We run a message service for people and instruments far from any network: ships, survey teams, weather stations. I need a small communications satellite that picks up short messages, stores them and passes them on when it comes over the recipient. We'll own and fly them ourselves, four a year, in orbits around 1,500 km. It listens at 312 to 315 MHz and sends at 387 to 390 MHz with 10 W, and it should serve everyone who can see it, right out to the horizon. Losing one receiver or one transmitter mustn't end the service. The antennas have to keep facing the Earth for years without using up anything on board. Plan on 200 W from the sun and a 28 V supply.

The launcher gives us a hollow round adapter, 800 mm outside and 760 mm clear inside, with six M10 release bolts on a 776 mm circle. Inside it we may reach 1.2 m down, and things may hang 0.4 m down alongside it. Packed for launch, stay within 2.3 m diameter, 1.7 m above the adapter and 320 kg. Expect 7 g along the axis and 2.5 g across. The craft has to be electrically dead until it leaves the launcher, then wake up by itself.

On the ground we lift and turn it by its sides, at up to 2 g. Everything that moves in orbit must be tried in our hall first and then reset, and the electronics must come out with hand tools, even at the launch site. Cost counts: aim for the middle of the market, and use electronics made for ordinary ground equipment wherever they can survive. How and where it's made is up to you.

---

**What the orbit and the launcher ask**

From 1,500 km the Earth's edge lies asin(6,371/7,871) = 54 degrees off straight down, so the antennas need wide beams. The longest night is about 35 minutes. At launch the craft pulls 280 kg x 7 g = 19 kN on six bolts, 3.2 kN each, plus about 3 kN from the side load if the mass centre sits 0.5 m above them.

**1. A sealed, fan-cooled vessel**

An open frame is lighter, but every board would then need vacuum-proof parts and a metal path for its heat. I put the electronics in nitrogen at 1.3 bar instead. Two fans in series blow through a central duct, and the gas returns through windows in the decks. At a fan's free flow of 185 m3/h the gas takes about 80 W/K, so 200 W warms it by 2.5 K.

- The barrel is 740 mm across, in 2 mm 5052 sheet. Hoop stress is 0.13 MPa x 370 / 2 = 24 MPa.
- Pressure pushes the lid off with about 57 kN, or 1.2 kN on each of 48 M6 bolts.
- All the equipment inside the vessel stands on the lid: battery below, three decks of boxes, then a top shelf. Pins in rubber bushes steady the top of the stack.

**2. Cells on the body and on two wings**

The body carries 24 front strings of 10 W and 24 rear strings of 7.6 W. From the side, sunlight yields 24 x 17.6 / pi = 134 W. Reaching 200 W this way needs about 0.44 m more body, which breaks the 1.7 m height limit. So two folding wings carry eight 20 W blankets. Each panel is a shallow roof that wraps the body when stowed.

The cell drums are 1.5 mm sheet, bonded into ring grooves. Posts set the rings' spacing and the drums carry the shear. The battery is 22 nickel-hydrogen cells, 27.5 V and 50 Ah. A night at 200 W takes about 117 Wh of its 1,375 Wh.

**3. A long boom keeps it upright**

Thrusters use propellant. Wheels need regular unloading and wear. Gravity does the work for nothing if the craft is long enough. A 9.7 kg tip mass runs out 18.3 m on a tape that curls into a 22 mm tube. This gives about 3,700 kg m2 of inertia and 0.16 mN m of righting torque per degree of tilt. Three magnetic rods steer, and four passive rods damp the swing. Those must be annealed nickel-iron; the model still has 430 steel, too hard magnetically for the Earth's field.

The cassette stands inside the adapter, the one place with a metre of free length.

**4. Three conical spirals**

A conical spiral radiates where its circumference is about one wavelength: 305 mm diameter at 313 MHz and 246 mm at 388 MHz. The receive cones taper from 390 to 92 mm and the transmit cone from 335 to 92 mm, so both active zones lie well inside. One shared antenna would put 10 W on the receivers' line. Each receiver therefore has its own cone. Two transmitters share the third through a changeover switch.

Every line has a four-pole cavity filter. A plain quarter-wave rod would be 239 mm tall at 313 MHz. Capacitive loading brings it to 66 mm, which fits the 170 mm between decks. Bodies are silver-plated aluminium.

**5. Springs open the arms once**

Motors would add gears and wiring for one movement. Seven hinges share a clevis, shaft, spring, damper and latch. The spring gives about 16 N mm per degree, with 72 degrees of preload.

| Joint | Travel | Spring torque, open to folded |
|---|---|---|
| Wings | 125 degrees | 1.2 to 3.2 N m |
| Antenna booms | 148 and 145 degrees | 1.2 to 3.6 N m |
| Magnetometer mast | 90 degrees | 1.2 to 2.6 N m |
| Cone wrists | 32 degrees | 1.2 to 1.7 N m |

What cold cables and dry bushes take from this has to be measured. A 10 N m s damper holds the wings to 7 to 18 degrees/s.

On the ground the heavier wing can load its hinge with 90 N m. Toward open, a heel 50 mm from the axis takes 1.8 kN. Toward folded, the latch pin at 30 mm takes 3 kN, or 106 MPa of shear at its 6 mm seat. The 22 x 3 mm rod sees 120 MPa at its socket, before stress raisers at holes. 7075-T6 yields near 500 MPa.

The tape motor gives 3 N m. Through 3:1 gears and a 45 mm roll radius that is 200 N before losses; I rate it at 150 N and 94 mm/s. The reel runs in dry bushes.

**6. Holding eight movements with seven pins at launch**

Each arm is pinned to a saddle, and a cartridge draws the pin with at least 700 N. Worst friction is estimated at 540 N. Disc springs press wings and mast against their pins with 660 N. The antenna heads are seated by two cone-point screws each. Laminated shims under the saddles are peeled to fit, so welded and rolled parts needn't be exact.

**How the pieces are made, at four craft a year**

No dedicated tooling for moulding or casting pays back.

- Rings, decks and plates: laser-cut from plate, then drilled in jigs. The rings' grooves are turned.
- Hinges, saddles and boxes: milled from block, with inside corners sized for a cutter.
- Barrel and drums: rolled and seam-welded. Domes and dish: spun.
- Posts and columns: turned from bright bar.
- Cones: glass cloth in epoxy on a mandrel, because the shell must insulate.
- Closure flanges: welded on a chill ring, then lapped, since welding would distort the seal faces.
- Bought: cells, fans, dampers, pin pullers, sensors, gear motor, sealed connectors.

**Cables**

Leads run inside the rods and cross each hinge on its axis, so folding only twists them. Nine feed-throughs sit in a bolted front cover. No lead ties the lid to the outer jacket.

**Order of assembly**

1. Weld and leak-test barrel and lid.
2. Stack battery, decks and top shelf on the lid.
3. Lower the barrel over the stack, guided by two pins, and bolt it.
4. Build posts, drums and rings forward from the closure.
5. Fit end ring and dish. Plug the inner leads into the front cover through the hatch, close it and fill the vessel with nitrogen.
6. Add the boom cassette, then the arms, built on the bench.
7. Connect the front plugs and close the hatch with the Earth sensor's block.
8. Open each arm with its weight supported, refold it by its latch knob, and peel its shim.
9. Fit the cartridges last, with the arming plug out.

The arming plug must be out whenever people handle the craft off the adapter, or the separation switches wake it and its timer fires the pin pullers. For repair, pull it first, take the craft off the adapter, remove the cartridges, vent the nitrogen, open the wing that carries the transmit cone and take out the hatch block. Then unplug the outer leads, lift the front cover, unplug the inner leads from it, bolt the launch feet to a cradle that carries the stack and leaves the lid's bolts clear, undo all 48, and draw the lid out with the whole stack.

**Check against the brief**

- Four a year: not shown; hours per craft and delivery times have to be added up.
- Mass under 320 kg: met, about 280 kg.
- Packed diameter 2.3 m: met, 2.05 m over the transmit cone's tip.
- Height 1.7 m above the adapter: met, about 1.5 m.
- Adapter: met at rest. The cassette reaches 1.05 of 1.2 m inside. The cones hang 0.3 of 0.4 m alongside, the nearest about 28 mm from the wall, and the magnetometer 444.5 - 25 - 400 = 19.5 mm. Their sway at launch has to be worked out.
- 28 V supply: met as a nominal value. The bus follows the battery, between 23 and 34 V, for which each bought part must be confirmed.
- 200 W: **missed**. In the best sun direction drums and wings give √(144² + 125²) = 191 W. With the sun just past the Earth's edge the wings are edge-on or dark, and about 134 x sin 54° = 109 W is left. Before release, triple-junction gallium arsenide cells must replace all the silicon ones, which the model still has: 200 / 109 = 1.84 times the yield is needed, and they give about twice. They cost several times as much, the strings have to be worked out anew, and the 9% in hand (2 / 1.84) is gone at 70 C, where such cells lose about a tenth, before years of radiation. So the wings' backs, which face the sun just then, need cells too; how many must be worked out.
- Launch loads: to be tested. The stowed antenna heads are the weak spot: they hold an estimated 40 N m of roll against 37 N m, with a first mode near 16 Hz. Their cone-point screws must stand further apart, on wider lugs and saddles.
- Radio bands and 10 W: to be tested. Filters and amplifiers are trimmed on the bench.
- Service to the horizon: to be tested; I estimate 1 to 3 dBi there. A link budget over that 4,620 km comes first.
- Storing and passing on messages: to be tested. Two computers are fitted; their memory and software aren't in the model yet.
- One receiver or transmitter lost: met. The transmit cone, its filter and its changeover switch remain single points of failure.
- Facing the Earth without consumables: to be tested in orbit. It depends on one boom, whose damping time and bending in sunlight must be calculated before release.
- Dead until separation: the main switches need the arming plug and a released separation switch. To be tested.
- Lifting at 2 g: 2.75 kN on each of two side forks, to be proof-loaded.
- Trial and reset: met for the arms. Each pin puller needs a new cartridge and shear pin. The tape's trial stays open until a ground track is made.
- Hand-tool access: not met until the cradle for the stack is made and a lid has been drawn out on it. The model doesn't show it, and no lid may be unbolted without it.
- Ground-grade electronics: gas cooling isn't shown. The 2.5 K assumes free flow, and the boards sit in closed boxes, so real flow and board temperatures must be worked out. Radiation is to be tested.
- Battery temperature: to be tested. The inside may reach about 19 C, warm for these cells. A heat balance must settle which outer finishes cool it.
- Cost: not costed. Whether the craft stays in the middle of the market with gallium arsenide cells must be reckoned before they are ordered.

design.py (build123d, millimetres) builds the pieces and their assembly, and ends with product, the parts list, where each made piece names the folder of its shop programs. Its other words: bodies: what moves as one, the first standing still; joins: how the copies of a body hold; joints: a tree, each at 0 in the pose drawn; stops: copies that meet at the end of a range; couples: gears, screws, belts and cables; followers: pushed along until they touch; springs: their two ends; cables: drawn only; order: each copy with the way it comes from, and how far; show: about six seconds of the product at work; stands: false if it is held, hung or bolted down; mounted: what a wall, door or bench holds; yearly: how many are made in a year; spec: the ratings, loads, sizes and flows of such a product; drives: what moves each axis; balances: it walks, flies, swims or balances. Part 1 of 5:

FILE: design.py
import itertools
import math
from collections import defaultdict, namedtuple

from build123d import *


# ---------------------------------------------------------------- sizes
# Craft frame: Z along the body toward Earth, zero on the end ring's face, azimuth from the right-hand boom.
DIP, HEIGHT = 28, 1433
POSE = Pos(0, 0, HEIGHT) * Rot(90 + DIP, 0, 0)
BODY_D = 800
EDGE_BREAK = 0.3  # the open cut edges of pieces too large or too heavy for the tumbler are chamfered so much

# Jacket: two solar drums caught between four rings, tied by eight columns of posts
RING_T, MID_RING_T, END_RING_BORE, FRAME_RING_D = 12, 20, 632, 806
MID_RING_Z, WAIST_RING_Z, FLANGE_Z = -600, -850, -1300  # front faces
POT_GAP = 3  # the rings pass the welded barrel with so much room, which is then potted
DRUM_R, DRUM_T = 398, 1.5
GROOVE_W, GROOVE_DEEP = 3, 4  # seats of drums, barrel and dome
END_PLAY = 1  # the posts set the rings' spacing; the drums, bonded into their grooves at both ends, carry the shear
FRONT_DRUM_L = -MID_RING_Z - RING_T + 2 * GROOVE_DEEP - END_PLAY
REAR_DRUM_L = WAIST_RING_Z - RING_T - FLANGE_Z + 2 * GROOVE_DEEP - END_PLAY
HOOP_W, REAR_HOOP_W, HOOP_T, HOOP_SCREW_Z, HOOP_SCREW_AZ = 60, 47, 2, 4, [7.5 + 45 * k for k in range(8)]  # each hoop ends 10 short of the glass
BOND_AZ, BOND_LEG, BOND_T, BOND_W, BOND_SCREW = (135, 315), 20, 3, 16, 12  # two angles earth each drum to its ring, on masked spots under the hoop
STRINGS, STRING_GAP, STRING_T, CELL_PITCH, SEAM_AZ = 24, 3, 2, 43, 92
FRONT_STRING = (-550, 12)  # rear end, cells in a row
REAR_STRING = (-1262, 9)
BED, TAB_W, TAB_T = 0.1, 6, 0.3  # a string lies on its own polyimide backing, and its tabs are soldered to the bars
BUS_BAR_W, BUS_BAR_T, BUS_BAR_GAP, FILM_W, FILM_T = 8, 1, 2, 12, 0.2  # open strips on polyimide tape; gap in degrees, at the drum's seam
POST_D, POST_R, POST_AZ = 16, 387, range(15, 360, 45)
POSTS = {"front": (-MID_RING_Z - RING_T, MID_RING_T + 14), "waist": (MID_RING_Z - MID_RING_T - WAIST_RING_Z, RING_T + 14), "rear": (WAIST_RING_Z - RING_T - FLANGE_Z, 16)}  # length, stud
STUD, RELIEF_D, RELIEF_W, TOMMY_D, TOMMY_Z = 8, 6.2, 3, 5, 40
# Two forks take the stand and the hoist on the ground, for 2 g
FORK_T, FORK_AZ, FORK_SCREW_AZ, FORK_FOOT = 20, (0, 180), (25, 31, 39, 45), (374, 22, 48)  # foot: radius, from, to
FORK_TIP_X, FORK_PRONGS_Y, FORK_PRONG_W, FORK_THROAT_X = 417, (169, 282), 12, 366

# Pressure vessel, 1.3 bar of nitrogen
BARREL_D, WALL, BARREL_FRONT_Z = 740, 2, -400
BARREL_L = BARREL_FRONT_Z - FLANGE_Z + GROOVE_DEEP
FLANGE_T, FLANGE_BORE, LID_T, LID_BORE, SKIM = 19, 724, 19, 652, 1  # the sealing faces are skimmed, and lapped after welding
BOLTS, BOLT_CIRCLE = 48, 780
GUIDE_PIN_D, GUIDE_PIN_L, GUIDE_PIN_STUD, GUIDE_PIN_NOSE, GUIDE_PIN_AZ = 12, 60, 18, (6, 15), (30, 202.5)  # two pins centre and clock the lid, one way only; nose: tip, length
# The launcher holds the lid by six M10 release bolts through coned feet, for 7 g along the body and 2.5 g across it. The feet stand 2 above the
# bolt heads and switch bodies, so that the adapter's face presses the two separation switches by 4 of their 5
LAUNCH_R, LAUNCH_AZ, SEPARATION_AZ = 388, range(45, 360, 60), (67.5, 247.5)
LAUNCH_FOOT_D, LAUNCH_FOOT_H, LAUNCH_SPIGOT, LAUNCH_BORE, SHEAR_CONE = 22, 8, (14, 5), 10.5, 19
SEPARATION_L, SEPARATION_OUT, SEPARATION_STROKE = 52, 6, 5  # they stand in the closure flange and pass freely through the lid, so that no lead ties it to the jacket
SEAL_BORES, SEAL_CORD, SEAL_W, SEAL_DEEP = (732, 750), 4, 5.4, 3.1
DOME_T, DOME_H, DOME_HOLE, DOME_FLAT_R, DOME_KNEE_Z, DOME_FILLET = 4, 168, 256, 165, 80, 90
BOSS_D, BOSS_T, BOSS_SPIGOT, PORT_R = 280, 10, 6, 110
MANHOLE_D, COVER_D, COVER_T, COVER_SCREW_R, COVER_SEAL, FRONT_PORT_R = 200, 252, 8, 119, 210, 75  # the front leads are plugged into the cover before it is shut
LID_Z = FLANGE_Z - FLANGE_T
FRONT_BOSS_Z = BARREL_FRONT_Z + DOME_H + DOME_T + BOSS_T  # outer faces
REAR_BOSS_Z = LID_Z - LID_T + GROOVE_DEEP - DOME_H - DOME_T - BOSS_T
FRONT_PORTS = {"coax 1": 0, "switches": 40, "sensors": 80, "coax 3": 130, "coax 2": 180, "heaters": 215, "firing": 250, "drums": 285, "wings": 320}
REAR_PORTS, VALVE_AZ = {"boom": 0, "umbilical": 25}, 335
HARNESS_PORTS = ("switches", "sensors", "firing", "boom")  # M23; the others are M12

# Equipment frame
SHELF_D, SHELF_T, BATTERY_SHELF_T, AIR_HOLE = 716, 6, 8, 116
COLUMN_D, COLUMN_R, COLUMN_AZ = 20, 342, range(0, 360, 45)
COLUMNS = {"battery": (300, 20), "deck": (170, 20)}  # length, stud
BATTERY_Z = LID_Z + BATTERY_SHELF_T
DECK_Z = [BATTERY_Z + COLUMNS["battery"][0] + SHELF_T + k * (COLUMNS["deck"][0] + SHELF_T) for k in range(4)]  # top faces
DUCT_D, DUCT_T, DUCT_L = 124, 1.5, DECK_Z[3] - SHELF_T - BATTERY_Z - 1
# Pins on four of the top columns enter rubber bushes on the barrel, so that the stack is held at both ends
STEADY_AZ, STEADY_Z, STEADY_W, STEADY_T, STEADY_BUSH = COLUMN_AZ[1::2], DECK_Z[3] + 20, 80, 8, (22, 16)
VENT_D, VENT_R = 44, 92
WINDOW, WINDOW_AT = (140, 56, 20), (205, 182)
FAN_S, FAN_T, FAN_PITCH, FAN_HUB = 120, 38, 105, 54
CELL_D, CELL_L, CELL_POLE_X, CELL_POLE_H, CELL_RINGS = 89, 230, 10, 14, ((165, 8), (272, 14))
FUSE_D, FUSE_H, THERMISTOR, THERMISTOR_CELLS = 16, 10, (6, 3), (16, 20)
SLEEVE_D, SLEEVE_H, SLEEVE_FLOOR = 97, 130, 14
LINER_T, LINER_GLUE, LINER_PROUD = 0.2, 0.1, 10  # every can floats at its own cell's potential: polyimide lines the sleeve's floor and wall, and stands above its rim
BOX_X, BOX_Y, BOX_H, BOX_WALL, BOX_CORNER, BOX_R, BOX_LID_T = 190, 220, 78, 8, 22, 215, 6
BOX_SOCKETS_X, BOX_SOCKET_Z = (-46, 0, 46), 50
BOARD, BOARD_T, BOARD_HOLES, BOARD_WELL, BOARD_BOSS_H, BOARD_PLUG_Y = (150, 170), 1.6, (132, 152), (122, 162), 8, 71
# Four-pole filters, 5 to 7 MHz wide: the irises and their screws couple by 0.016, 0.012 and 0.016, and the taps load the end resonators to a Q of 42 to 52
CAVITY_D, CAVITY_PITCH, RESONATOR_D, RESONATOR_H, IRIS_W, MIDDLE_IRIS_W = 82, 92, 24, 66, 54, 47
TUNER_WELL_D, TUNER_WELL_DEEP = 10.5, 20  # each resonator ends close under the lid, and its screw's thread passes freely into a well above the sleeve
TUNER_D, TUNER_L, TUNER_SLOT, TUNER_SLOT_DEEP, DIP_D, DIP_L, TUNER_SLEEVE_D = 8, 60, 1.5, 2, 6, 26, 8  # each screw's plain end runs in a PTFE sleeve, which centres it: 0.38 pF a millimetre
RECEIVE_DIP, TRANSMIT_DIP = (19.4, 18.3), (9.5, 8.7)  # depth in the sleeves of the end and the middle resonators, for 312 to 315 and 387 to 390 MHz; trimmed on the bench, then locked
TUNER_IN, COUPLER_Z = [RECEIVE_DIP, TRANSMIT_DIP, RECEIVE_DIP], 32
TAP_Z, TAP_FLAT, TAP_D, TAP_STUD, TAP_RELIEF, TAP_TIP, TAP_FLATS = 21, 1, 8, (6, 6.5), (4.6, 1.5), (3, 6), (6, 6)  # stud, relief and tip: diameter, length; flats for a box spanner: across, length
FILTER_SCREWS, FILTER_DOWELS = [(0, 0), (0, 85), (0, -85), (85, 0), (-85, 0)], [(40, 98), (-40, -98)]  # the lid stays on the body once it is tuned
CHANGEOVER, CHANGEOVER_AT, CHANGEOVER_SCREWS, CHANGEOVER_PORTS = (44, 30, 14), (160, 250), [(17, 9), (-17, 9)], (-13, 0, 13)  # coaxial switch between the transmitters
STAGE_AT, GAP_PAD = (44, 6), (30, 30, 9)  # a transmitter's power stage, and the soft pad that takes its heat to the box
UNITS = [["Computer", "Transmitter", "Power", "Power"], ["Receiver", "Transmitter", "Receiver", "Computer"], ["Filter", "Filter", "Filter", "Driver"]]
CONTROL_UNITS = ("Power", "Computer", "Driver")  # their third socket is an M23
MAGNET_D, MAGNET_L, MAGNET_AXIS_H, Z_MAGNET_AT = 40, 300, 28, (177, 273)
CLAMP_W, CLAMP_T, CLAMP_H, CLAMP_SCREWS, CLAMP_R, CLAMP_SPAN = 56, 14, 58, 44, 285, 220
DAMPING_ROD_D, DAMPING_ROD_L, CLIP_H, CLIP_ROD_PITCH, CLIP_ROD_H = 8, 320, 24, 22, 15
GAUGE_AT = (-140, -100)
# Circular connectors: wall thread, flange across flats, coupling thread, the plug's diameter, length and tail, an angled plug's height and reach
Connector = namedtuple("Connector", "wall flats coupling d length tail high reach")
M12, M23 = Connector(16, 20, 12, 18, 36, 10, 18, 26), Connector(25, 30, 23, 27, 56, 21, 30, 44)
PORT_THREAD, PORT_PITCH, PORT_TAIL, PORT_FLANGE, FEED_TAIL, M23_BARREL = M12.wall, 1.5, 16, 4, 22, 12

# End face
DISH_T, DISH_DEEP, DISH_FLOOR_R, DISH_KNEE, DISH_MOUTH_R, DISH_RIM_R, DISH_SCREW_R = 1.5, 160, 212, (310, 95), 314, 346, 336
DISH_CABLE_R, HATCH_D = 280, COVER_D + 12  # the mirror block covers a hatch, through which the front cover lifts out
BLOCK_W, BLOCK_H, BLOCK_AZ, BLOCK_WALL, BLOCK_TOP = 275, 24, -23, 16, 8
HOOD_D, HOOD_H, HOOD_BORE, HOOD_SEAT, EARTH_SCREW_R = 132, 88, 116, 2, 40
PETAL_ROOT, PETAL_TILT, PETAL_T, PETAL_GAP = (140, -141), 35, 2, 7
PETAL = [(0, 25), (52, 79), (152, 79), (211, 12)]  # outer edge of one leaf
RIB_W, RIB_L, RIB_DEEP, RIB_FOOT, RIB_SCREWS = 36, 200, 12, 50, (14, 36)
SUN_AZ, SUN_Z, SUN_R, SUN_D, SUN_L, SUN_NOSE_D, SUN_NOSE_L, SUN_BORE, SUN_BORE_L, SUN_CABLE_Z = 217, 68, 251, 112, 187, 100, 35, 88, 175, 40
SUN_LIP_D, SUN_LIP_L = 96, 10  # the rim round its window
BAND_D, BAND_W, BAND_R, BAND_FOOT, BAND_SCREWS = 134, 22, 358, 60, 40
ARMING_AT, FLAG_T, FLAG_L, FLAG_W, FLAG_TURN = (333, -62), 3, 105, 34, 162  # beside the bare wing's root

# Spring hinge, seven alike. Hinge frame: Y the axis, X outboard, Z up from the foot. Inside
AXIS_H, FOOT_T, FOOT_X, CHEEK_R, CHEEK_T = 30, 7, (-58, 8), 22, 8
CHEEK_IN, LOBE_R, LOBE_FROM = (-17, 69), 37, 32  # the latch rides on a lobe of the first cheek
PAD_Y, PAD_Z = -40, -8.4
FOOT_SCREWS = [(-8, -32), (-51, -30), (-31, 50), (-51, 50)]
FOOT_DOWELS, DOWEL_SLOT = [(-41, -15), (-41, 35)], 1.5  # the second stands in a slot, which is so much longer than wide
SHAFT_D, BUSH_D, BUSH_L, BUSH_FLANGE, SHAFT_FLAT, SHAFT_END = 10, 12, 9, 18, 8.5, 15
ARM_W, HUB_R, SOCKET_DEEP, SOCKET_FLOOR = 31.8, 21.5, 50, 8
CROSS_PIN_D, CROSS_PIN_L, CROSS_PIN_Y = 4, 32, 6
PIN_CIRCLE_R, STOP_D, STOP_DEEP = 15.5, 6, 6
HEEL_X, HEEL_W, STOP_RELIEF = -50, 12, 3  # wings and booms open onto a heel, which bears their whole weight; their grooves run on by 3 degrees
DOWEL_FIT = 0.02  # a dowel's hole is reamed so much under where it stays, and over where it slips
# The latch's nose is a self-locking taper that seats in its hole without play, and has a reserve to follow wear
LATCH_R, LATCH_ANGLE, LATCH_TAPER, LATCH_RESERVE = 30, 190, 5, 1.5
LATCH_NOSE, LATCH_BODY, LATCH_STEM, LATCH_TAIL, LATCH_LIFT = (6, 9), (8, 10), (5, 9), (3, 21), 9.5  # diameter, length
KNOB_D, KNOB_H, KNOB_NECK = 12, 6.9, (6, 3.9)  # DIN 466 M3
LATCH_SPRING = dict(wire=0.6, outer=7.4, coils=9, free=26)  # 3 N latched; 6.8 N and 610 MPa lifted
COIL_R, COIL_WIRE, COIL_PITCH, COIL_TURNS, COIL_Y, COIL_LEGS, PRELOAD = 20, 3.5, 3.8, 12, 65, (28, 32), 72  # 1.2 N m open; 3.6 N m and 910 MPa folded
SPRING_POST_X = -COIL_R - COIL_WIRE / 2 - STOP_D / 2
MANDREL_D, MANDREL_L = 32, 51.5
DAMPER_D, DAMPER_L, DAMPER_SCREWS, INSULATOR_T = 36, 26, 28, 3
SWITCH_HOLES, SWITCH_PLUNGER_X, SWITCH_REACH, SWITCH_T, SWITCH_STROKE = 9.5, -2.5, 9, 6.4, 1.5  # pressed by half of its 3; it trips after 0.5, so it needs no setting
LANE = 4.8  # cables pass the cross pins at this distance from a rod's axis
GROMMET_D = 10
SLIP = 0.04  # what a ground rod or shaft is under its bore

# Arms: hinge radius, a point (r, z) of the rod's line, lean from Z, socket mouth along the rod, travel in degrees, way of the shaft's cross pin, height of the spring's post
Arm = namedtuple("Arm", "hinge_r root lean mouth travel pin post", defaults=(24,))
WING = Arm(397, (285, 12), 55, 42, 125, 75, post=17)  # the rod passes close over the hub, so the post stands low, with a full wall round its seat
BOOM = Arm(380, (290, 15), 22.5, 35, 148, 75)
MAST = Arm(397, (400, 77.5), 90, 39, 90, -20)
WRIST = Arm(0, (0, AXIS_H), -BOOM.lean, 86, 180 - BOOM.travel, -20)
SHORT_FOLD = 145  # the second boom stops on a longer lug, so that its cone stands clear of the first wing's path
HEELED = (WING, BOOM)
WING_AZ, BOOM_AZ, MAST_AZ = (140, 308), (0, 180), 91.5
ROD_D, ROD_WALL, WING_END, MAST_END = 22, 3, 1348, 1350  # end of the mast
ELBOW_DEEP, ELBOW_FOOT, ELBOW_SCREWS, TIP_PIN = 30, 50, 30, 15
PANEL_L, PANEL_START, PANEL_GAP, LEAF_W, LEAF_SWEEP, RIDGE_W, RIDGE_H, SKIN_T = 520, 136, 140, 222, 17, 30, 14, 2
LATTICE_T, LATTICE_BAR, LATTICE_GRID, LATTICE_VENT, FACE_SHEET_T, BLANKET_T = 5, 12, (4, 2), 6, 0.5, 1
BLANKET_L, LEAF_EARTH = 505, 6  # beside each blanket, so far from the leaf's corner, a screw earths face sheet and lattice to the skin
CRADLE_L, CRADLE_W, CRADLE_T, CRADLE_SCREWS = 44, 18, 7, 30
MAGNETOMETER_D, MAGNETOMETER_L, FLUXGATE_D, FLUXGATE_L = 50, 100, 42, 56

# Cones: base diameter, length, height of the base, first pitch of the spiral, its start from the arm's azimuth, turns from band to band, turns of tape, plate diameter.
# A conical spiral fires toward its tip when it is fed there: the feed point is a gap of 5 to 9 between the spiral's end and the tip band
Horn = namedtuple("Horn", "base length z pitch start span turns plate")
LARGE, SMALL = Horn(390, 660, 1000, 200, 95, 3.75, 3.6, 330), Horn(335, 575, 880, 230, 10, 3.15, 2.95, 270)
CONE_TIP, CONE_WALL, CONE_CORNER, CAP_D, CAP_T, CAP_SPIGOT = 92, 1.5, 2.5, 96, 3, (60, 6)
FLOOR_T, FLOOR_RIM, FLOOR_CORNER, FLOOR_GLUE, CONE_MOUTH, CONE_SEAT_W = 3, 16, 4, 0.1, 90, 24  # a flanged floor is bonded into the open base
TAPE_W, TAPE_T, TAPE_GLUE, TAPE_INSET = 20, 0.5, 0.15, 14  # bedded in elastic silicone
PLATE_T, PLATE_SCREWS, PLATE_FLOAT, RIVET_NUT_D, PLATE_CABLE, PLATE_EARTH = 8, 6, 5.5, 6, (20, -34), (-28, 0)  # wide holes let the plate grow under its cone
MATCH_BOARD, MATCH_HOLES, MATCH_LINE, MATCH_PAD, SPACER_H = (44, 30), [(-17, 0), (17, 0)], (0, 8), (0, -11), 6  # under the cap
COAX_D, LINK_D, LINK_HOLE = 4, 2, 3  # the line is bonded inside the shell, right under the spiral, which so serves as its balun

# Hold-downs: five in the waist, and one on the lid for the small cone. Saddle frame: X outboard, Z up from the shim.
# Every saddle stands on a laminated shim, which is sold 4 thick and is peeled in steps of 0.05 until the stowed arm meets its seat: 2 either way
SHIM_T = 2
# Wings and mast: a cone on disc springs sits in a cup in the lug's tip and presses the eye against the pin with 660 N; it also kicks the arm off
RELEASE_R, RELEASE_H, RELEASE_D, EYE_D = 392, 26, 6, 6.5
SADDLE_X, SADDLE_L, SADDLE_FOOT, SADDLE_H, SADDLE_HORN, SADDLE_SLOT, SADDLE_WALL = (-16, 10), 88, 6, 40, 20, 13, 3
SADDLE_SCREWS = [(-4, 36), (-4, -36)]
LUG_T, LUG_R, LUG_FOOT_T, CUP_D, CUP_PILOT = 12, 8, 6, 5, 2
DISC_D, DISC_BORE, DISC_STACK, SEAT_PRESS, SEAT_STROKE = 12.5, 6.2, 3.8, 0.7, 0.9  # four DIN 2093 A 12.5 in series, 4 high when free
SEAT_STEM, SEAT_TAIL, CLIP_BORE, CLIP_D, CLIP_T = 5, 2, 4, 9, 0.7  # DIN 6799-4
# Antenna heads: two cone-point screws, 900 N each, seat a wide lug in cups and draw the eye bolt between them against the pin. They hold 40 N m of roll either way
YOKE_W, YOKE_T, YOKE_HEAD, YOKE_GAP, YOKE_FILLET, YOKE_JACK_Y, YOKE_SCREW_Y = 96, 8, (14, 16), 1, 10.5, 41, 38  # head: along the screws, across them
CONE_LUG_FOOT, AFT_LUG_FOOT = (100, 116, 145), (60, 80, 100)  # on the plate: near screws, web, far screws
CONE_SADDLE_FOOT, CONE_RELEASE_H, WINDOW_W, WINDOW_CORNER = 20, 14, 24, 5.5
EYE_BOLT_D, EYE_BOLT_L, EYE_BOLT_HEAD = 8, 30, (18, 9)  # DIN 444; its eye is as wide as its thread
AFT_RELEASE_R, BRACKET_T, BRACKET_SCREWS = 428, 18, 48
PULLER_D, PULLER_LEAD_OUT, PULLER_FORCE = 22, 8, (700, 3000)  # the cartridge's pull at the end and at the start of the stroke
Puller = namedtuple("Puller", "length nose stroke")
ARM_PULLER, TIP_PULLER = Puller(45, 12, 20), Puller(56, 16, 30)

# Gravity boom. Cassette frame: Z rearward from the rear boss, Y along the drum. Cassette
BOOM_OUT, BOOM_FULL, BOOM_D, BOOM_TAPE_W = 2075, 18300, 22, 76
TIP_D, TIP_H, STEM_L, TAPE_SCREW_Z, TAPE_SCREW_Y = 150, 70, 38, -29, 10.3
HOME_GAP, JACK_SPOTS, JACK_L = 0.5, (40, 80), 20  # four cone-point screws, 350 N each, seat the tip mass in cups and draw its eye against the pin
BASE, BASE_T, BASE_PITCH, BASE_SCREWS_X = (164, 180), 12, (140, 156), (-52, -30, 20, 42)
SIDE_Y, SIDE_T, HEAD_Z, HEAD_T, HEAD_W, HEAD_SCREWS_X = 58, 8, 780, 25, 60, (-18, 18)  # the tape has 665 to curl in, which strains its edges by 0.4 %
NECK_Z, SIDE_SLOT, SIDE_SLOTS_Z = 205, (150, 28), (305, 485, 665)
SIDE = [(-60, BASE_T), (50, BASE_T), (50, 150), (HEAD_W / 2, NECK_Z - 10), (HEAD_W / 2, HEAD_Z), (-HEAD_W / 2, HEAD_Z), (-HEAD_W / 2, NECK_Z - 10), (-84, 170), (-110, 56)]
WEB_T, WEB_SCREWS_Z = 2, range(NECK_Z + 15, HEAD_Z - 30, 170)  # two webs close the sides into a box
REEL_AT, REEL_CORE, ROLL_D, REEL_FLANGE, REEL_HUB, REEL_PIN_Z, REEL_CHEEK_T = (-34, 100), 80, 90, 93, 32, -48, 2
MODULE, GEAR_TEETH, PINION_TEETH, GEAR_W, BACKLASH, GEAR_SCREW_R, PINION_HUB = 1.5, 60, 20, 8, 0.1, 26, (20, 7)
MOTOR_AT = (REEL_AT[0] + MODULE * (GEAR_TEETH + PINION_TEETH) / 2, REEL_AT[1])
MOTOR_D, MOTOR_L, MOTOR_BOSS, MOTOR_CIRCLE, MOTOR_SHAFT = 36, 96.5, 22, 28, (8, 20)
# Four rollers, the last where the tape leaves, keep the coil tight: 24 N each on the full roll, 11 N on the empty one
ROLLER_D, ROLLER_L, ROLLER_ANGLES, JOURNAL_D = 12, 48, (75, 165, 255, 345), 4.8
LEAF_SPRING_T, LEAF_SPRING_W, LEAF_SPRING_L, LEAF_SPRING_R, LEAF_SPRING_BEND, LEAF_SPRING_CURL, LEAF_SPRING_FREE = 0.6, 12, 42, 2.5, 30, 270, 12
GUARD_W, GUARD_T, GUARD_SCREWS = 18, 10, 10
GUIDE_D, GUIDE_L, GUIDE_MOUTH, GUIDE_SCREWS, END_SWITCH_Y = 58, 80, 44, 46, 42

PITCH = {2: 0.4, 3: 0.5, 4: 0.7, 5: 0.8, 6: 1, 8: 1.25, 10: 1.5, 12: 1.75, M12.wall: PORT_PITCH, M23.wall: PORT_PITCH}
FINE = 1  # M8 x 1, the thread of the switches and the tuning screws
CLEAR = {2: 2.4, 3: 3.4, 4: 4.5, 5: 5.5, 6: 6.6, 8: 9}
HEAD = {2: 3.8, 3: 5.5, 4: 7, 5: 8.5, 6: 10, 8: 13}  # ISO 4762
WASHER_T = {3: 0.5, 4: 0.8}  # ISO 7089
UP, DOWN = (Align.CENTER, Align.CENTER, Align.MIN), (Align.CENTER, Align.CENTER, Align.MAX)
X, Y, Z = Vector(1, 0, 0), Vector(0, 1, 0), Vector(0, 0, 1)


def sin(degrees):
    return math.sin(math.radians(degrees))


def cos(degrees):
    return math.cos(math.radians(degrees))


def polar(r, az, z=0):
    return Vector(r * cos(az), r * sin(az), z)


def circle_of(r, count, z=0, start=0):
    return [polar(r, start + 360 * k / count, z) for k in range(count)]


def corners(dx, dy, z=0):
    return [Vector(i * dx / 2, j * dy / 2, z) for i, j in ((1, 1), (-1, 1), (-1, -1), (1, -1))]


def rod_frame(arm):
    """In the hinge frame: Z along the rod, X toward the side that faces the body when stowed."""
    return Pos(arm.root[0] - arm.hinge_r, 0, arm.root[1] - AXIS_H) * Rot(0, arm.lean, 0)


def hinge_frame(arm, az):
    return Rot(0, 0, az) * Pos(arm.hinge_r, 0, AXIS_H)


def stowed(arm, fold=None):
    """The rod frame, folded, in the craft frame at azimuth 0."""
    return hinge_frame(arm, 0) * Rot(0, fold or arm.travel, 0) * rod_frame(arm)


def at(frame, *point):
    return (frame * Pos(*point)).position


def way(frame, direction):
    return at(frame, direction) - frame.position


def toward(point, direction):
    """A frame at the point whose Z is the direction."""
    return Plane(point, z_dir=direction).location


# Worked out from the arms
RELEASE, CONE_RELEASE = (Vector(RELEASE_R, 0, WAIST_RING_Z + SHIM_T + high) for high in (RELEASE_H, CONE_RELEASE_H))
WRIST_S = (LARGE.z - PLATE_T - AXIS_H - BOOM.root[1]) / cos(BOOM.lean)
WRIST_FRAME = Pos(0, 0, WRIST_S) * Rot(0, -BOOM.lean, 0) * Rot(180, 0, 0)  # in the boom's rod frame
WING_EYE, MAST_EYE = (at(stowed(arm).inverse(), RELEASE) for arm in (WING, MAST))
STOWED_PLATES = [stowed(BOOM, fold) * WRIST_FRAME * Rot(0, -WRIST.travel, 0) * Pos(0, 0, -AXIS_H) for fold in (BOOM.travel, SHORT_FOLD)]
PANEL_S = [PANEL_START + PANEL_L / 2 + k * (PANEL_L + PANEL_GAP) for k in (0, 1)]
CRADLE_SPAN = 2 * (PANEL_S[1] - WING_EYE.Z)
ROD_SPAN = {WING: (WING.mouth - SOCKET_DEEP, WING_END), MAST: (MAST.mouth - SOCKET_DEEP, MAST_END), BOOM: (BOOM.mouth - SOCKET_DEEP, WRIST_S - WRIST.mouth + SOCKET_DEEP)}
ELBOW_H = SMALL.z - PLATE_T - WING.root[1] - WING_END * cos(WING.lean)
ELBOW_ROD = Pos(0, 0, ELBOW_H) * Rot(0, -WING.lean, 0)  # in the small cone plate's frame: Z back along the wing rod, from its end
SMALL_PLATE = Pos(0, 0, WING_END) * Rot(180, 0, 0) * ELBOW_ROD.inverse()  # in the wing's rod frame
AFT_RELEASE = Vector(AFT_RELEASE_R, 0, LID_Z - LID_T + BRACKET_T + SHIM_T + CONE_RELEASE_H)
BOOM_EXIT_S = WRIST_S - WRIST.mouth - 40
HOLD_DOWN_AZ = (*BOOM_AZ, *WING_AZ, MAST_AZ)
ROOTS = [(BOOM, az) for az in BOOM_AZ] + [(WING, az) for az in WING_AZ] + [(MAST, MAST_AZ)]
LATCH = Vector(LATCH_R * cos(LATCH_ANGLE), 0, LATCH_R * sin(LATCH_ANGLE))
CHEEK_OUT = (CHEEK_IN[0] - CHEEK_T, CHEEK_IN[1] + CHEEK_T)
SWITCH_AT = Vector(LATCH.X - SWITCH_PLUNGER_X, CHEEK_IN[0] - LATCH_NOSE[1] - SWITCH_REACH, PAD_Z)
LATCH_SPRING_L = LATCH_STEM[1] + LATCH_LIFT
LATCH_FLOOR_Y = CHEEK_IN[0] + LATCH_RESERVE + LATCH_BODY[1] + LATCH_SPRING_L
LEAD_HOLES = {"switch": (-20, -54, 5), "heater": (-40, 100, 5), "arm": (-30, -88, 13)}  # in the end ring: x and y from the hinge, diameter
PULLER_LEAD, DRUM_LEAD_AZ, BAR_LEAD_AZ, LEAD_R = -16, 262, 254, 384  # azimuth from the saddle

# ---------------------------------------------------------------- holes
# kind: "drill", "ream", "tap" or "flat" (flat bottom); a blind hole keeps its drill's point; sink: diameter of a 90 degree countersink; pitch: if not the usual one
Bore = namedtuple("Bore", "at along d depth kind blind sink pitch", defaults=("drill", False, 0, 0))


def bores(points, along, *size, **words):
    return [Bore(Vector(p), Vector(along), *size, **words) for p in points]


def drilled(bore):
    """Diameter and depth of the drill that opens the hole."""
    if bore.kind == "tap":
        return round(bore.d - (bore.pitch or PITCH[bore.d]), 2), bore.depth + 2.5 * PITCH[bore.d] * bore.blind
    return bore.d, bore.depth


def drill(table):
    """Cuts a table of holes into the piece that is being built."""
    alike = defaultdict(list)
    for bore in table:
        alike[bore[2:]].append(bore)
    for group in alike.values():
        bore, (pilot, deep) = group[0], drilled(group[0])
        r, lead = bore.d / 2, max(bore.sink - bore.d, 0) / 2
        side = [(0, -1), *([(r + lead + 1, -1), (r, lead)] if lead else [(r, -1)]), (r, bore.depth)]
        side += [(pilot / 2, bore.depth), (pilot / 2, deep)] if deep > bore.depth else []
        side += [(0, deep + 0.3 * pilot * (bore.blind and bore.kind != "flat"))]
        cutter = Solid.revolve(Face(Wire.make_polygon([(x, 0, z) for x, z in side])), 360, Axis.Z)
        with Locations(*[toward(b.at, b.along) for b in group]):
            add(cutter, mode=Mode.SUBTRACT)


def foot_bores(frame, depth):
    """What a hinge's foot needs in the face that it stands on."""
    spots = lambda points: [at(frame, x, y, -AXIS_H) for x, y in points]
    return bores(spots(FOOT_SCREWS), -Z, 5, depth, "tap") + bores(spots(FOOT_DOWELS), -Z, 4 - DOWEL_FIT, depth, "ream")


def cup(point, along):
    """A 90 degree seat for a cone."""
    return Bore(Vector(point), Vector(along), CUP_PILOT, CUP_PILOT, "drill", True, CUP_D)


def post_bores(z, d, depth, kind="drill", sink=0):
    return bores([polar(POST_R, az, z) for az in POST_AZ], -Z, d, depth, kind, sink=sink)


def connector(port):
    return M23 if port in HARNESS_PORTS else M12


def port_bore(size, point, along, depth):
    return Bore(Vector(point), Vector(along), size.wall, depth, "tap", pitch=PORT_PITCH)


def bond_bores(z):
    return bores([polar(BOND_R - BOND_SCREW, az, z) for az in BOND_AZ], -Z, 4, 9, "tap", True)


BOND_R = math.sqrt((DRUM_R - DRUM_T)**2 - (BOND_W / 2)**2)  # the angle's edges touch the drum
HOOP_BORES = [Bore(polar(FRAME_RING_D / 2, az, HOOP_SCREW_Z), -polar(1, az), 3, 7.5, "tap", True) for az in HOOP_SCREW_AZ]


# ---------------------------------------------------------------- jacket and vessel
def ring(outer, inner, thick, grooves=(), table=(), broken=0):
    """A flat ring from z = 0 up; grooves: (mean radius, width, from z, to z); broken: the chamfer of its four edges."""
    with BuildPart() as piece:
        with BuildSketch():
            Circle(outer / 2)
            Circle(inner / 2, mode=Mode.SUBTRACT)
        extrude(amount=thick)
        if broken:
            chamfer(piece.edges().filter_by(GeomType.CIRCLE), broken)
        for r, width, z0, z1 in grooves:
            with BuildSketch(Plane.XY.offset(z0)):
                Circle(r + width / 2)
                Circle(r - width / 2, mode=Mode.SUBTRACT)
            extrude(amount=z1 - z0, mode=Mode.SUBTRACT)
        drill(table)
    return piece.part


DRUM_SEAT_R, SHELL_SEAT_R, FRAME_RING_BORE = DRUM_R - DRUM_T / 2, (BARREL_D - WALL) / 2, BARREL_D + 2 * POT_GAP
ARMING = at(Rot(0, 0, WING_AZ[1]), *ARMING_AT, 0)
BAND_FRAME = Rot(0, 0, SUN_AZ) * Pos(BAND_R - BAND_W / 2, 0, SUN_Z) * Rot(90, 90, 0)
SEPARATION_SPOTS = [polar(LAUNCH_R, az) for az in SEPARATION_AZ]
GUIDE_PIN_SPOTS, LAUNCH_SPOTS = [polar(POST_R, az) for az in GUIDE_PIN_AZ], [polar(LAUNCH_R, az) for az in LAUNCH_AZ]
BRACKET_FRAME = Rot(0, 0, WING_AZ[0])
BRACKET_SPOTS = [Vector(math.sqrt((BODY_D / 2)**2 - y**2), y, BRACKET_T / 2) for y in (BRACKET_SCREWS / 2, -BRACKET_SCREWS / 2)]
SADDLES = [Rot(0, 0, az) * Pos(RELEASE_R, 0, 0) for az in HOLD_DOWN_AZ]
END_RING_HOLES = [
    *post_bores(RING_T, CLEAR[STUD], RING_T, sink=18),
    *[b for arm, az in ROOTS for b in foot_bores(Pos(0, 0, RING_T) * hinge_frame(arm, az), RING_T)],
    *[Bore(at(hinge_frame(arm, az), x, y, RING_T - AXIS_H), -Z, d, RING_T, sink=d + 1) for arm, az in ROOTS for x, y, d in LEAD_HOLES.values()],
    *bores([polar(DISH_SCREW_R, az, RING_T) for az in POST_AZ], -Z, 4, RING_T, "tap"),
    *bores([at(Rot(0, 0, SUN_AZ), BAND_R, k * BAND_SCREWS / 2, RING_T) for k in (1, -1)], -Z, CLEAR[5], RING_T),
    *bores([ARMING + Z * RING_T], -Z, PORT_THREAD, RING_T, "tap"),
]
MID_RING_HOLES = [
    *post_bores(MID_RING_T, CLEAR[STUD], MID_RING_T), *HOOP_BORES, *bond_bores(MID_RING_T), *bores([p + Z * MID_RING_T for p in SEPARATION_SPOTS], -Z, 9, MID_RING_T, sink=10),
    *bores([polar(POST_R, az + turn, MID_RING_T) for az in FORK_SCREW_AZ for turn in FORK_AZ], -Z, 8, MID_RING_T, "tap"),
    *bores([polar(LEAD_R, az, MID_RING_T) for az in (DRUM_LEAD_AZ, *(a + PULLER_LEAD for a in HOLD_DOWN_AZ))], -Z, 9, MID_RING_T, sink=10),
]
WAIST_RING_HOLES = [
    *post_bores(RING_T, CLEAR[STUD], RING_T), *bores([p + Z * RING_T for p in (*SEPARATION_SPOTS, polar(LEAD_R, DRUM_LEAD_AZ))], -Z, 9, RING_T, sink=10),
    *bores([at(s, *p, RING_T) for s in SADDLES for p in SADDLE_SCREWS], -Z, 5, RING_T, "tap"),
]
BOLT_START = 180 / BOLTS
FLANGE_HOLES = [
    *post_bores(FLANGE_T, STUD, FLANGE_T, "tap"), *HOOP_BORES, *bores(circle_of(BOLT_CIRCLE / 2, BOLTS, FLANGE_T, BOLT_START), -Z, 6, FLANGE_T, "tap"),
    *bores(SEPARATION_SPOTS, Z, 8, FLANGE_T, "tap", pitch=FINE), *bores(GUIDE_PIN_SPOTS, Z, GUIDE_PIN_D + 0.3, FLANGE_T, sink=GUIDE_PIN_D + 2), *bond_bores(FLANGE_T),
]
LID_HOLES = [
    *bores(circle_of(BOLT_CIRCLE / 2, BOLTS, LID_T, BOLT_START), -Z, CLEAR[6], LID_T), *bores([polar(COLUMN_R, az, LID_T) for az in COLUMN_AZ], -Z, STUD, LID_T, "tap"),
    *bores(LAUNCH_SPOTS, Z, LAUNCH_SPIGOT[0], LAUNCH_SPIGOT[1] + 1, "ream", True), *bores([p + Z * LID_T for p in LAUNCH_SPOTS], -Z, 10, LID_T - LAUNCH_SPIGOT[1] - 1, "tap"),
    *bores([p + Z * LID_T for p in SEPARATION_SPOTS], -Z, CLEAR[8], LID_T, sink=10), *bores([p + Z * LID_T for p in GUIDE_PIN_SPOTS], -Z, STUD, LID_T, "tap"),
    *bores([at(BRACKET_FRAME, p) for p in BRACKET_SPOTS], way(BRACKET_FRAME, -X), 6, 13, "tap", True),
]
END_RING = (BODY_D + 2, END_RING_BORE, RING_T, [(DRUM_SEAT_R, GROOVE_W, 0, GROOVE_DEEP)], END_RING_HOLES)
MID_RING = (FRAME_RING_D, FRAME_RING_BORE, MID_RING_T, [(DRUM_SEAT_R, GROOVE_W, MID_RING_T - GROOVE_DEEP, MID_RING_T)], MID_RING_HOLES)
WAIST_RING = (FRAME_RING_D, FRAME_RING_BORE, RING_T, [(DRUM_SEAT_R, GROOVE_W, 0, GROOVE_DEEP)], WAIST_RING_HOLES)
FLANGE = (FRAME_RING_D, FLANGE_BORE, FLANGE_T, [(r, GROOVE_W, FLANGE_T - GROOVE_DEEP, FLANGE_T) for r in (DRUM_SEAT_R, SHELL_SEAT_R)], FLANGE_HOLES)
LID = (BODY_D, LID_BORE, LID_T, [((BARREL_D - DOME_T) / 2, DOME_T + 1, 0, GROOVE_DEEP)] + [((d + SEAL_CORD) / 2, SEAL_W, LID_T - SEAL_DEEP, LID_T) for d in SEAL_BORES], LID_HOLES)


def make_end_ring():
    return ring(*END_RING, broken=EDGE_BREAK)


def make_mid_ring():
    return ring(*MID_RING, broken=EDGE_BREAK)


def make_waist_ring():
    return ring(*WAIST_RING, broken=EDGE_BREAK)


def make_closure_flange():
    return ring(*FLANGE, broken=EDGE_BREAK)


def make_lid_flange():
    return ring(*LID, broken=EDGE_BREAK)


# Rolled shells: outer diameter, wall, length, holes as (azimuth, z, diameter), degrees that stay open. Welds are dressed flush
Shell = namedtuple("Shell", "d wall length holes gap", defaults=((), 0))
FRONT_DRUM_Z, REAR_DRUM_Z = MID_RING_Z - GROOVE_DEEP, FLANGE_Z - GROOVE_DEEP
FRONT_BARS, REAR_BARS = ((z - FILM_W / 2, z + cells * CELL_PITCH + FILM_W / 2) for z, cells in (FRONT_STRING, REAR_STRING))
BARREL, DUCT = Shell(BARREL_D, WALL, BARREL_L), Shell(DUCT_D, DUCT_T, DUCT_L)
DRUM_BOND_HOLES = [(az, GROOVE_DEEP + BOND_SCREW, CLEAR[4]) for az in BOND_AZ]
FRONT_DRUM = Shell(2 * DRUM_R, DRUM_T, FRONT_DRUM_L, [(BAR_LEAD_AZ, z - FRONT_DRUM_Z, 6) for z in FRONT_BARS] + DRUM_BOND_HOLES)
REAR_DRUM = Shell(2 * DRUM_R, DRUM_T, REAR_DRUM_L, [(BAR_LEAD_AZ, z - REAR_DRUM_Z, 6) for z in REAR_BARS] + DRUM_BOND_HOLES)
BAR_FILM = Shell(2 * (DRUM_R + FILM_T), FILM_T, FILM_W, [(BAR_LEAD_AZ, FILM_W / 2, 4)])
BUS_BAR = Shell(BAR_FILM.d + 2 * BUS_BAR_T, BUS_BAR_T, BUS_BAR_W, gap=BUS_BAR_GAP)
HOOP = Shell(FRAME_RING_D + 0.5 + 2 * HOOP_T, HOOP_T, HOOP_W, [(az, HOOP_SCREW_Z, CLEAR[3]) for az in HOOP_SCREW_AZ])
REAR_HOOP = HOOP._replace(length=REAR_HOOP_W)


def shell(size, broken=0):
    return ring(size.d, size.d - 2 * size.wall, size.length, table=[Bore(polar(size.d / 2, az, z), -polar(1, az), d, size.wall + 1) for az, z, d in size.holes], broken=broken)


def make_barrel():
    return shell(BARREL)


def make_duct():
    return shell(DUCT)


def make_front_drum():
    return shell(FRONT_DRUM)


def make_rear_drum():
    return shell(REAR_DRUM)

def make_bus_bar():
    with BuildPart() as bar:
        with BuildSketch(Plane.XZ.rotated((0, 0, BUS_BAR.gap / 2))):
            with Locations((BUS_BAR.d / 2 - BUS_BAR.wall, 0)):
                Rectangle(BUS_BAR.wall, BUS_BAR.length, align=Align.MIN)
        revolve(axis=Axis.Z, revolution_arc=360 - BUS_BAR.gap)
    return bar.part


def make_hoop():
    return shell(HOOP, EDGE_BREAK)


def make_rear_hoop():
    return shell(REAR_HOOP, EDGE_BREAK)


def make_bonding_angle():
    """X lies on the ring, Y against the drum."""
    with BuildPart() as angle:
        with BuildSketch():
            Rectangle(BOND_LEG, BOND_T, align=Align.MIN)
            Rectangle(BOND_T, BOND_LEG, align=Align.MIN)
        extrude(amount=BOND_W / 2, both=True)
        drill([Bore(X * BOND_SCREW, Y, CLEAR[4], BOND_T), Bore(Y * BOND_SCREW, X, 4, BOND_T, "tap")])
    return angle.part


# Spun shells: corners (r, z) of the inner face, their radius, wall
DOME = ([(DOME_HOLE / 2, 0), (DOME_FLAT_R, 0), (BARREL_D / 2 - DOME_T, DOME_KNEE_Z), (BARREL_D / 2 - DOME_T, DOME_H)], DOME_FILLET, DOME_T)
DISH_RIM_Z = DISH_DEEP - RING_T
DISH = ([(HATCH_D / 2, 0), (DISH_FLOOR_R, 0), (DISH_KNEE[0], DISH_DEEP - DISH_KNEE[1]), (DISH_MOUTH_R, DISH_RIM_Z), (DISH_RIM_R, DISH_RIM_Z)], 7, DISH_T)
DISH_SLOPE = math.degrees(math.atan2(DISH_DEEP - DISH_KNEE[1], DISH_KNEE[0] - DISH_FLOOR_R))
DISH_CABLE = polar(DISH_CABLE_R, SUN_AZ, (DISH_CABLE_R - DISH_FLOOR_R) * sin(DISH_SLOPE) / cos(DISH_SLOPE))  # under the sun sensor
DISH_NORMAL = polar(-sin(DISH_SLOPE), SUN_AZ, cos(DISH_SLOPE))
PETAL_AZ = [BLOCK_AZ + 90 * k for k in range(4)]
BLOCK_SCREWS = corners(BLOCK_W - BLOCK_WALL - 4, BLOCK_W - BLOCK_WALL - 4)
DISH_HOLES = [
    *bores([polar(DISH_SCREW_R, az, DISH_RIM_Z) for az in POST_AZ], -Z, CLEAR[4], DISH_T + 1),
    *bores([ARMING + Z * DISH_RIM_Z], -Z, PORT_THREAD + 2, DISH_T + 1),
    *bores([at(Rot(0, 0, BLOCK_AZ), p) for p in BLOCK_SCREWS], -Z, RIVET_NUT_D, DISH_T + 1, sink=RIVET_NUT_D + 1),
    *bores([polar(PETAL_ROOT[0] + x, az) for az in PETAL_AZ for x in RIB_SCREWS], -Z, CLEAR[4], DISH_T + 1),
    Bore(DISH_CABLE, -DISH_NORMAL, GROMMET_D, DISH_T + 1),
]


def spun(line, radius, wall, table=()):
    with BuildPart() as piece:
        with BuildSketch(Plane.XZ):
            with BuildLine():
                FilletPolyline(*line, radius=radius)
                offset(amount=wall, side=Side.RIGHT)
            make_face()
        revolve(axis=Axis.Z)
        drill(table)
    return piece.part


def make_dome():
    return spun(*DOME)


def make_dish():
    return spun(*DISH, DISH_HOLES)


def turned(profile, table=()):
    """A round piece from the corners (r, z) of its half section."""
    with BuildPart() as piece:
        with BuildSketch(Plane.XZ):
            Polygon(*profile, align=None)
        revolve(axis=Axis.Z)
        drill(table)
    return piece.part


def eased(r, z0, z1, low=0.5, high=0.5):
    """Corners of a round face from z0 up to z1 with lead-ins at its ends; negative ones in a bore."""
    return [*([(r - low, z0)] if low else []), (r, z0 + abs(low)), (r, z1 - abs(high)), *([(r - high, z1)] if high else [])]


BOSS = [(0, -BOSS_SPIGOT), *eased(DOME_HOLE / 2 - 0.2, -BOSS_SPIGOT, 0, 1, 0), *eased(BOSS_D / 2, 0, 4, 0, EDGE_BREAK), (BOSS_D / 2 - 6, 4), *eased(BOSS_D / 2 - 6, 5, BOSS_T, 0, 1)[1:], (0, BOSS_T)]  # a 4 mm lip takes the weld
COVER_SCREWS, COVER_GROOVE = circle_of(COVER_SCREW_R, 12), ((COVER_SEAL + SEAL_CORD) / 2, SEAL_W, BOSS_T - SEAL_DEEP, BOSS_T)
FRONT_BOSS_HOLES = bores([p + Z * BOSS_T for p in COVER_SCREWS], -Z, 5, 9.5, "tap", True)
COVER_HOLES = [
    *bores([p + Z * COVER_T for p in COVER_SCREWS], -Z, CLEAR[5], COVER_T),
    *[port_bore(connector(port), polar(FRONT_PORT_R, az, COVER_T), -Z, COVER_T + BOSS_SPIGOT) for port, az in FRONT_PORTS.items()],
]
BASE_SCREWS = corners(*BASE_PITCH)
REAR_BOSS_HOLES = [
    *[port_bore(connector(port), polar(PORT_R, az, BOSS_T), -Z, BOSS_T + BOSS_SPIGOT) for port, az in (REAR_PORTS | {"valve": VALVE_AZ}).items()],
    *bores([p + Z * BOSS_T for p in BASE_SCREWS], -Z, 6, 9.5, "tap", True),
]


def make_front_boss(grooved=True):
    r, width, floor, top = COVER_GROOVE
    groove = [(r + width / 2, top), (r + width / 2, floor), (r - width / 2, floor), (r - width / 2, top)] * grooved
    return turned([*BOSS[1:-1], *groove, *eased(MANHOLE_D / 2, -BOSS_SPIGOT, BOSS_T, -1, -1)[::-1]], FRONT_BOSS_HOLES)


def make_front_cover():
    return turned([(0, -BOSS_SPIGOT), *eased(MANHOLE_D / 2 - 0.15, -BOSS_SPIGOT, 0, 1, 0), *eased(COVER_D / 2, 0, COVER_T), (0, COVER_T)], COVER_HOLES)


def make_rear_boss():
    return turned(BOSS, REAR_BOSS_HOLES)


def post_holes(d, length):
    return [Bore(Z * length, -Z, STUD, 18, "tap", True), Bore(Vector(d / 2, 0, length - TOMMY_Z), -X, TOMMY_D, d)]


def post(d, length, stud):
    """A stand-off with a stud below, a tapped hole above and a hole for a tommy bar."""
    return turned([(0, -stud), *eased(STUD / 2, -stud, -RELIEF_W, 1, 0), (RELIEF_D / 2, -RELIEF_W), (RELIEF_D / 2, 0), *eased(d / 2, 0, length), (0, length)], post_holes(d, length))


def make_guide_pin():
    (tip, nose), r = GUIDE_PIN_NOSE, GUIDE_PIN_D / 2
    stud = [(0, -GUIDE_PIN_STUD), *eased(STUD / 2, -GUIDE_PIN_STUD, -RELIEF_W, 1, 0), (RELIEF_D / 2, -RELIEF_W), (RELIEF_D / 2, 0)]
    return turned([*stud, (r, 0), (r, GUIDE_PIN_L - nose), (tip / 2, GUIDE_PIN_L), (0, GUIDE_PIN_L)], [Bore(Vector(r, 0, 10), -X, 4, GUIDE_PIN_D)])


def make_launch_foot():
    """z = 0 is the lid's face; the adapter's cone enters from +z."""
    spigot, length = LAUNCH_SPIGOT
    outside = [*eased(spigot / 2 + 0.03, -length, 0, 0.5, 0), *eased(LAUNCH_FOOT_D / 2, 0, LAUNCH_FOOT_H, 0.3, 0.3)]
    return turned([(0, -length), *outside, (0, LAUNCH_FOOT_H)], [Bore(Z * LAUNCH_FOOT_H, -Z, LAUNCH_BORE, LAUNCH_FOOT_H + length, sink=SHEAR_CONE)])


def make_steady_lug():
    with BuildPart() as lug:
        with BuildSketch():
            with Locations((COLUMN_R, 0)):
                Circle(STEADY_BUSH[0] / 2 + 8)
            with Locations((BARREL_D / 2, 0)):
                Rectangle(20, STEADY_W)
            make_hull()
            Circle(BARREL_D / 2 - WALL, mode=Mode.INTERSECT)
            with Locations((COLUMN_R, 0)):
                Circle(STEADY_BUSH[0] / 2, mode=Mode.SUBTRACT)
        extrude(amount=STEADY_T)
    return lug.part


def make_front_post():
    return post(POST_D, *POSTS["front"])


def make_waist_post():
    return post(POST_D, *POSTS["waist"])


def make_rear_post():
    return post(POST_D, *POSTS["rear"])


def make_battery_column():
    return post(COLUMN_D, *COLUMNS["battery"])


def make_deck_column():
    return post(COLUMN_D, *COLUMNS["deck"])


FORK_HOLES = [*bores([polar(POST_R, az, FORK_T) for az in FORK_SCREW_AZ], -Z, CLEAR[8], FORK_T), *bores([(FORK_TIP_X, y, FORK_T / 2) for y in FORK_PRONGS_Y], -X, 6, 14, "tap", True)]


def make_handling_fork():
    (r, first, last), (low, high), half = FORK_FOOT, FORK_PRONGS_Y, FORK_PRONG_W / 2
    heel, toe, root = polar(r, first), polar(r, last), FORK_TIP_X - 30
    with BuildPart() as fork:
        with BuildSketch():
            with BuildLine():
                RadiusArc(heel, toe, -r)
                Polyline(toe, polar(BODY_D / 2, last), (335, high - 10), (root, high + half), (FORK_TIP_X, high + half), (FORK_TIP_X, high - half), (root, high - half))
                ThreePointArc((root, high - half), (FORK_THROAT_X, (low + high) / 2), (root, low + half))
                Polyline((root, low + half), (FORK_TIP_X, low + half), (FORK_TIP_X, low - half), (root, low - half), polar(BODY_D / 2, first), heel)
            make_face()
        extrude(amount=FORK_T)
        drill(FORK_HOLES)
    return fork.part


# ---------------------------------------------------------------- equipment frame
WEDGES = [Rot(0, 0, 90 * k) for k in range(4)]
BOX_SCREWS = corners(BOX_X - 2 * BOX_WALL, BOX_Y - 2 * BOX_WALL)
FAN_SCREWS = corners(FAN_PITCH, FAN_PITCH)
CELL_SPOTS = [Rot(0, 0, 360 * k / count) * Pos(r, 0, 0) for r, count in CELL_RINGS for k in range(count)]
CLAMP_SPOTS = [w * Pos(CLAMP_R, k * CLAMP_SPAN / 2, 0) for w in WEDGES for k in (1, -1)]
BATTERY_SHELF_HOLES = bores([p + Z * BATTERY_SHELF_T for p in FAN_SCREWS], -Z, 4, BATTERY_SHELF_T, "tap")
DECK_HOLES = [
    *bores([at(w, p + (BOX_R, 0, SHELF_T)) for w in WEDGES for p in BOX_SCREWS], -Z, 6, SHELF_T, "tap"),
    *bores([at(WEDGES[1] * Pos(*CHANGEOVER_AT), *p, SHELF_T) for p in CHANGEOVER_SCREWS], -Z, 3, SHELF_T, "tap"),
]
TOP_SHELF_HOLES = [
    *bores([p + Z * SHELF_T for p in FAN_SCREWS], -Z, 4, SHELF_T, "tap"), *bores([(*GAUGE_AT, SHELF_T)], -Z, 5, SHELF_T, "tap"),
    *bores([at(s, k * CLAMP_SCREWS / 2, 0, SHELF_T) for s in CLAMP_SPOTS for k in (1, -1)], -Z, CLEAR[5], SHELF_T),
]


def shelf(thick, middle, rounds, windows, table):
    with BuildPart() as piece:
        with BuildSketch():
            Circle(SHELF_D / 2)
            Circle(middle / 2, mode=Mode.SUBTRACT)
            with PolarLocations(VENT_R, 4):
                Circle(VENT_D / 2, mode=Mode.SUBTRACT)
            with PolarLocations(COLUMN_R, len(COLUMN_AZ)):
                Circle(CLEAR[STUD] / 2, mode=Mode.SUBTRACT)
            for spots, d in rounds:
                with Locations(*spots):
                    Circle(d / 2, mode=Mode.SUBTRACT)
            if windows:  # cable ways and the gas's way back
                with Locations(*[w * Pos(*WINDOW_AT) for w in WEDGES]):
                    RectangleRounded(*WINDOW, mode=Mode.SUBTRACT)
        extrude(amount=thick)
        drill(table)
    return piece.part


def make_battery_shelf():
    return shelf(BATTERY_SHELF_T, AIR_HOLE, [(CELL_SPOTS, CLEAR[8])], False, BATTERY_SHELF_HOLES)


def make_deck():
    return shelf(SHELF_T, DUCT_D + 2 * POT_GAP, [([Z_MAGNET_AT], MAGNET_D + 2)], True, DECK_HOLES)


def make_top_shelf():
    return shelf(SHELF_T, AIR_HOLE, [([Z_MAGNET_AT], CLEAR[8])], True, TOP_SHELF_HOLES)


SLEEVE_HOLES, SLEEVE_BORE = [Bore(Vector(), Z, 8, SLEEVE_FLOOR, "tap")], CELL_D + 2 * LINER_T + 4 * LINER_GLUE


def make_cell_sleeve():
    return turned([(0, 0), *eased(SLEEVE_D / 2, 0, SLEEVE_H), *eased(SLEEVE_BORE / 2, SLEEVE_FLOOR, SLEEVE_H, 0, -1)[::-1], (0, SLEEVE_FLOOR)], SLEEVE_HOLES)


BOX_TIE_HOLES = bores([p + Z * BOX_H for p in BOX_SCREWS], -Z, CLEAR[6], BOX_H)
BOX_BOARD_HOLES = bores(corners(*BOARD_HOLES, BOX_WALL + BOARD_BOSS_H), -Z, 3, 8, "tap", True)


def unit_box(third):
    """third: the connector in the last of its three sockets."""
    sockets = [port_bore(size, (x, BOX_Y / 2, BOX_SOCKET_Z), -Y, BOX_WALL + 3) for x, size in zip(BOX_SOCKETS_X, (M12, M12, third))]
    with BuildPart() as box:
        with BuildSketch():
            RectangleRounded(BOX_X, BOX_Y, BOX_WALL)
        extrude(amount=BOX_H)
        with BuildSketch(Plane.XY.offset(BOX_WALL + BOARD_BOSS_H)):
            RectangleRounded(BOX_X - 2 * BOX_WALL, BOX_Y - 2 * BOX_WALL, BOX_CORNER)
        extrude(amount=BOX_H, mode=Mode.SUBTRACT)
        with BuildSketch(Plane.XY.offset(BOX_WALL)):  # room under the board, which rests on a ledge all round
            RectangleRounded(*BOARD_WELL, 12)
        extrude(amount=BOARD_BOSS_H, mode=Mode.SUBTRACT)
        drill(BOX_TIE_HOLES + sockets + BOX_BOARD_HOLES)
    return box.part


def make_box():
    return unit_box(M12)


def make_control_box():
    return unit_box(M23)


CAVITIES, RESONATOR_TOP = corners(CAVITY_PITCH, CAVITY_PITCH), BOX_WALL + RESONATOR_H
TUNER_WELL_FLOOR = RESONATOR_TOP - TUNER_WELL_DEEP
IRISES = [(polar(CAVITY_PITCH / 2, az), az, width) for az, width in ((0, IRIS_W), (270, MIDDLE_IRIS_W), (180, IRIS_W))]
TUNER_SPOTS = CAVITIES + [middle for middle, _, _ in IRISES]
TAP_SEATS = [p + (0, RESONATOR_D / 2 - TAP_FLAT, TAP_Z) for p in CAVITIES[:2]]  # on the first and the last resonator, in line with the sockets
TAP_L = BOX_Y / 2 - PORT_TAIL - 1 - TAP_SEATS[0].Y
TAP_HOLES = bores(TAP_SEATS, -Y, TAP_STUD[0], TAP_STUD[1] + 1.5, "tap", True)
FILTER_SOCKET_HOLES = [port_bore(M12, (p.X, BOX_Y / 2, TAP_Z), -Y, (BOX_Y - CAVITY_PITCH - CAVITY_D) / 2 + 2) for p in TAP_SEATS]
RESONATOR_HOLES = [
    *bores([p + Z * RESONATOR_TOP for p in CAVITIES], -Z, TUNER_WELL_D, TUNER_WELL_DEEP, "flat", True, TUNER_WELL_D + 1),
    *bores([p + Z * TUNER_WELL_FLOOR for p in CAVITIES], -Z, TUNER_SLEEVE_D - 0.05, DIP_L + 1, "ream", True, TUNER_SLEEVE_D + 0.6),
]
FILTER_FACE_HOLES = [*bores([(*p, BOX_H) for p in FILTER_SCREWS], -Z, 4, 10, "tap", True), *bores([(*p, BOX_H) for p in FILTER_DOWELS], -Z, 6 - DOWEL_FIT, 11.5, "ream", True, 6.6)]
TUNER_HOLES = bores([p + Z * BOX_LID_T for p in TUNER_SPOTS], -Z, TUNER_D, BOX_LID_T, "tap", pitch=FINE)
FILTER_LID_HOLES = [*TUNER_HOLES, *bores([(*p, BOX_LID_T) for p in FILTER_SCREWS], -Z, CLEAR[4], BOX_LID_T), Bore(Vector(*FILTER_DOWELS[0], 0), Z, 6 + DOWEL_FIT, BOX_LID_T, "ream", sink=6.6)]
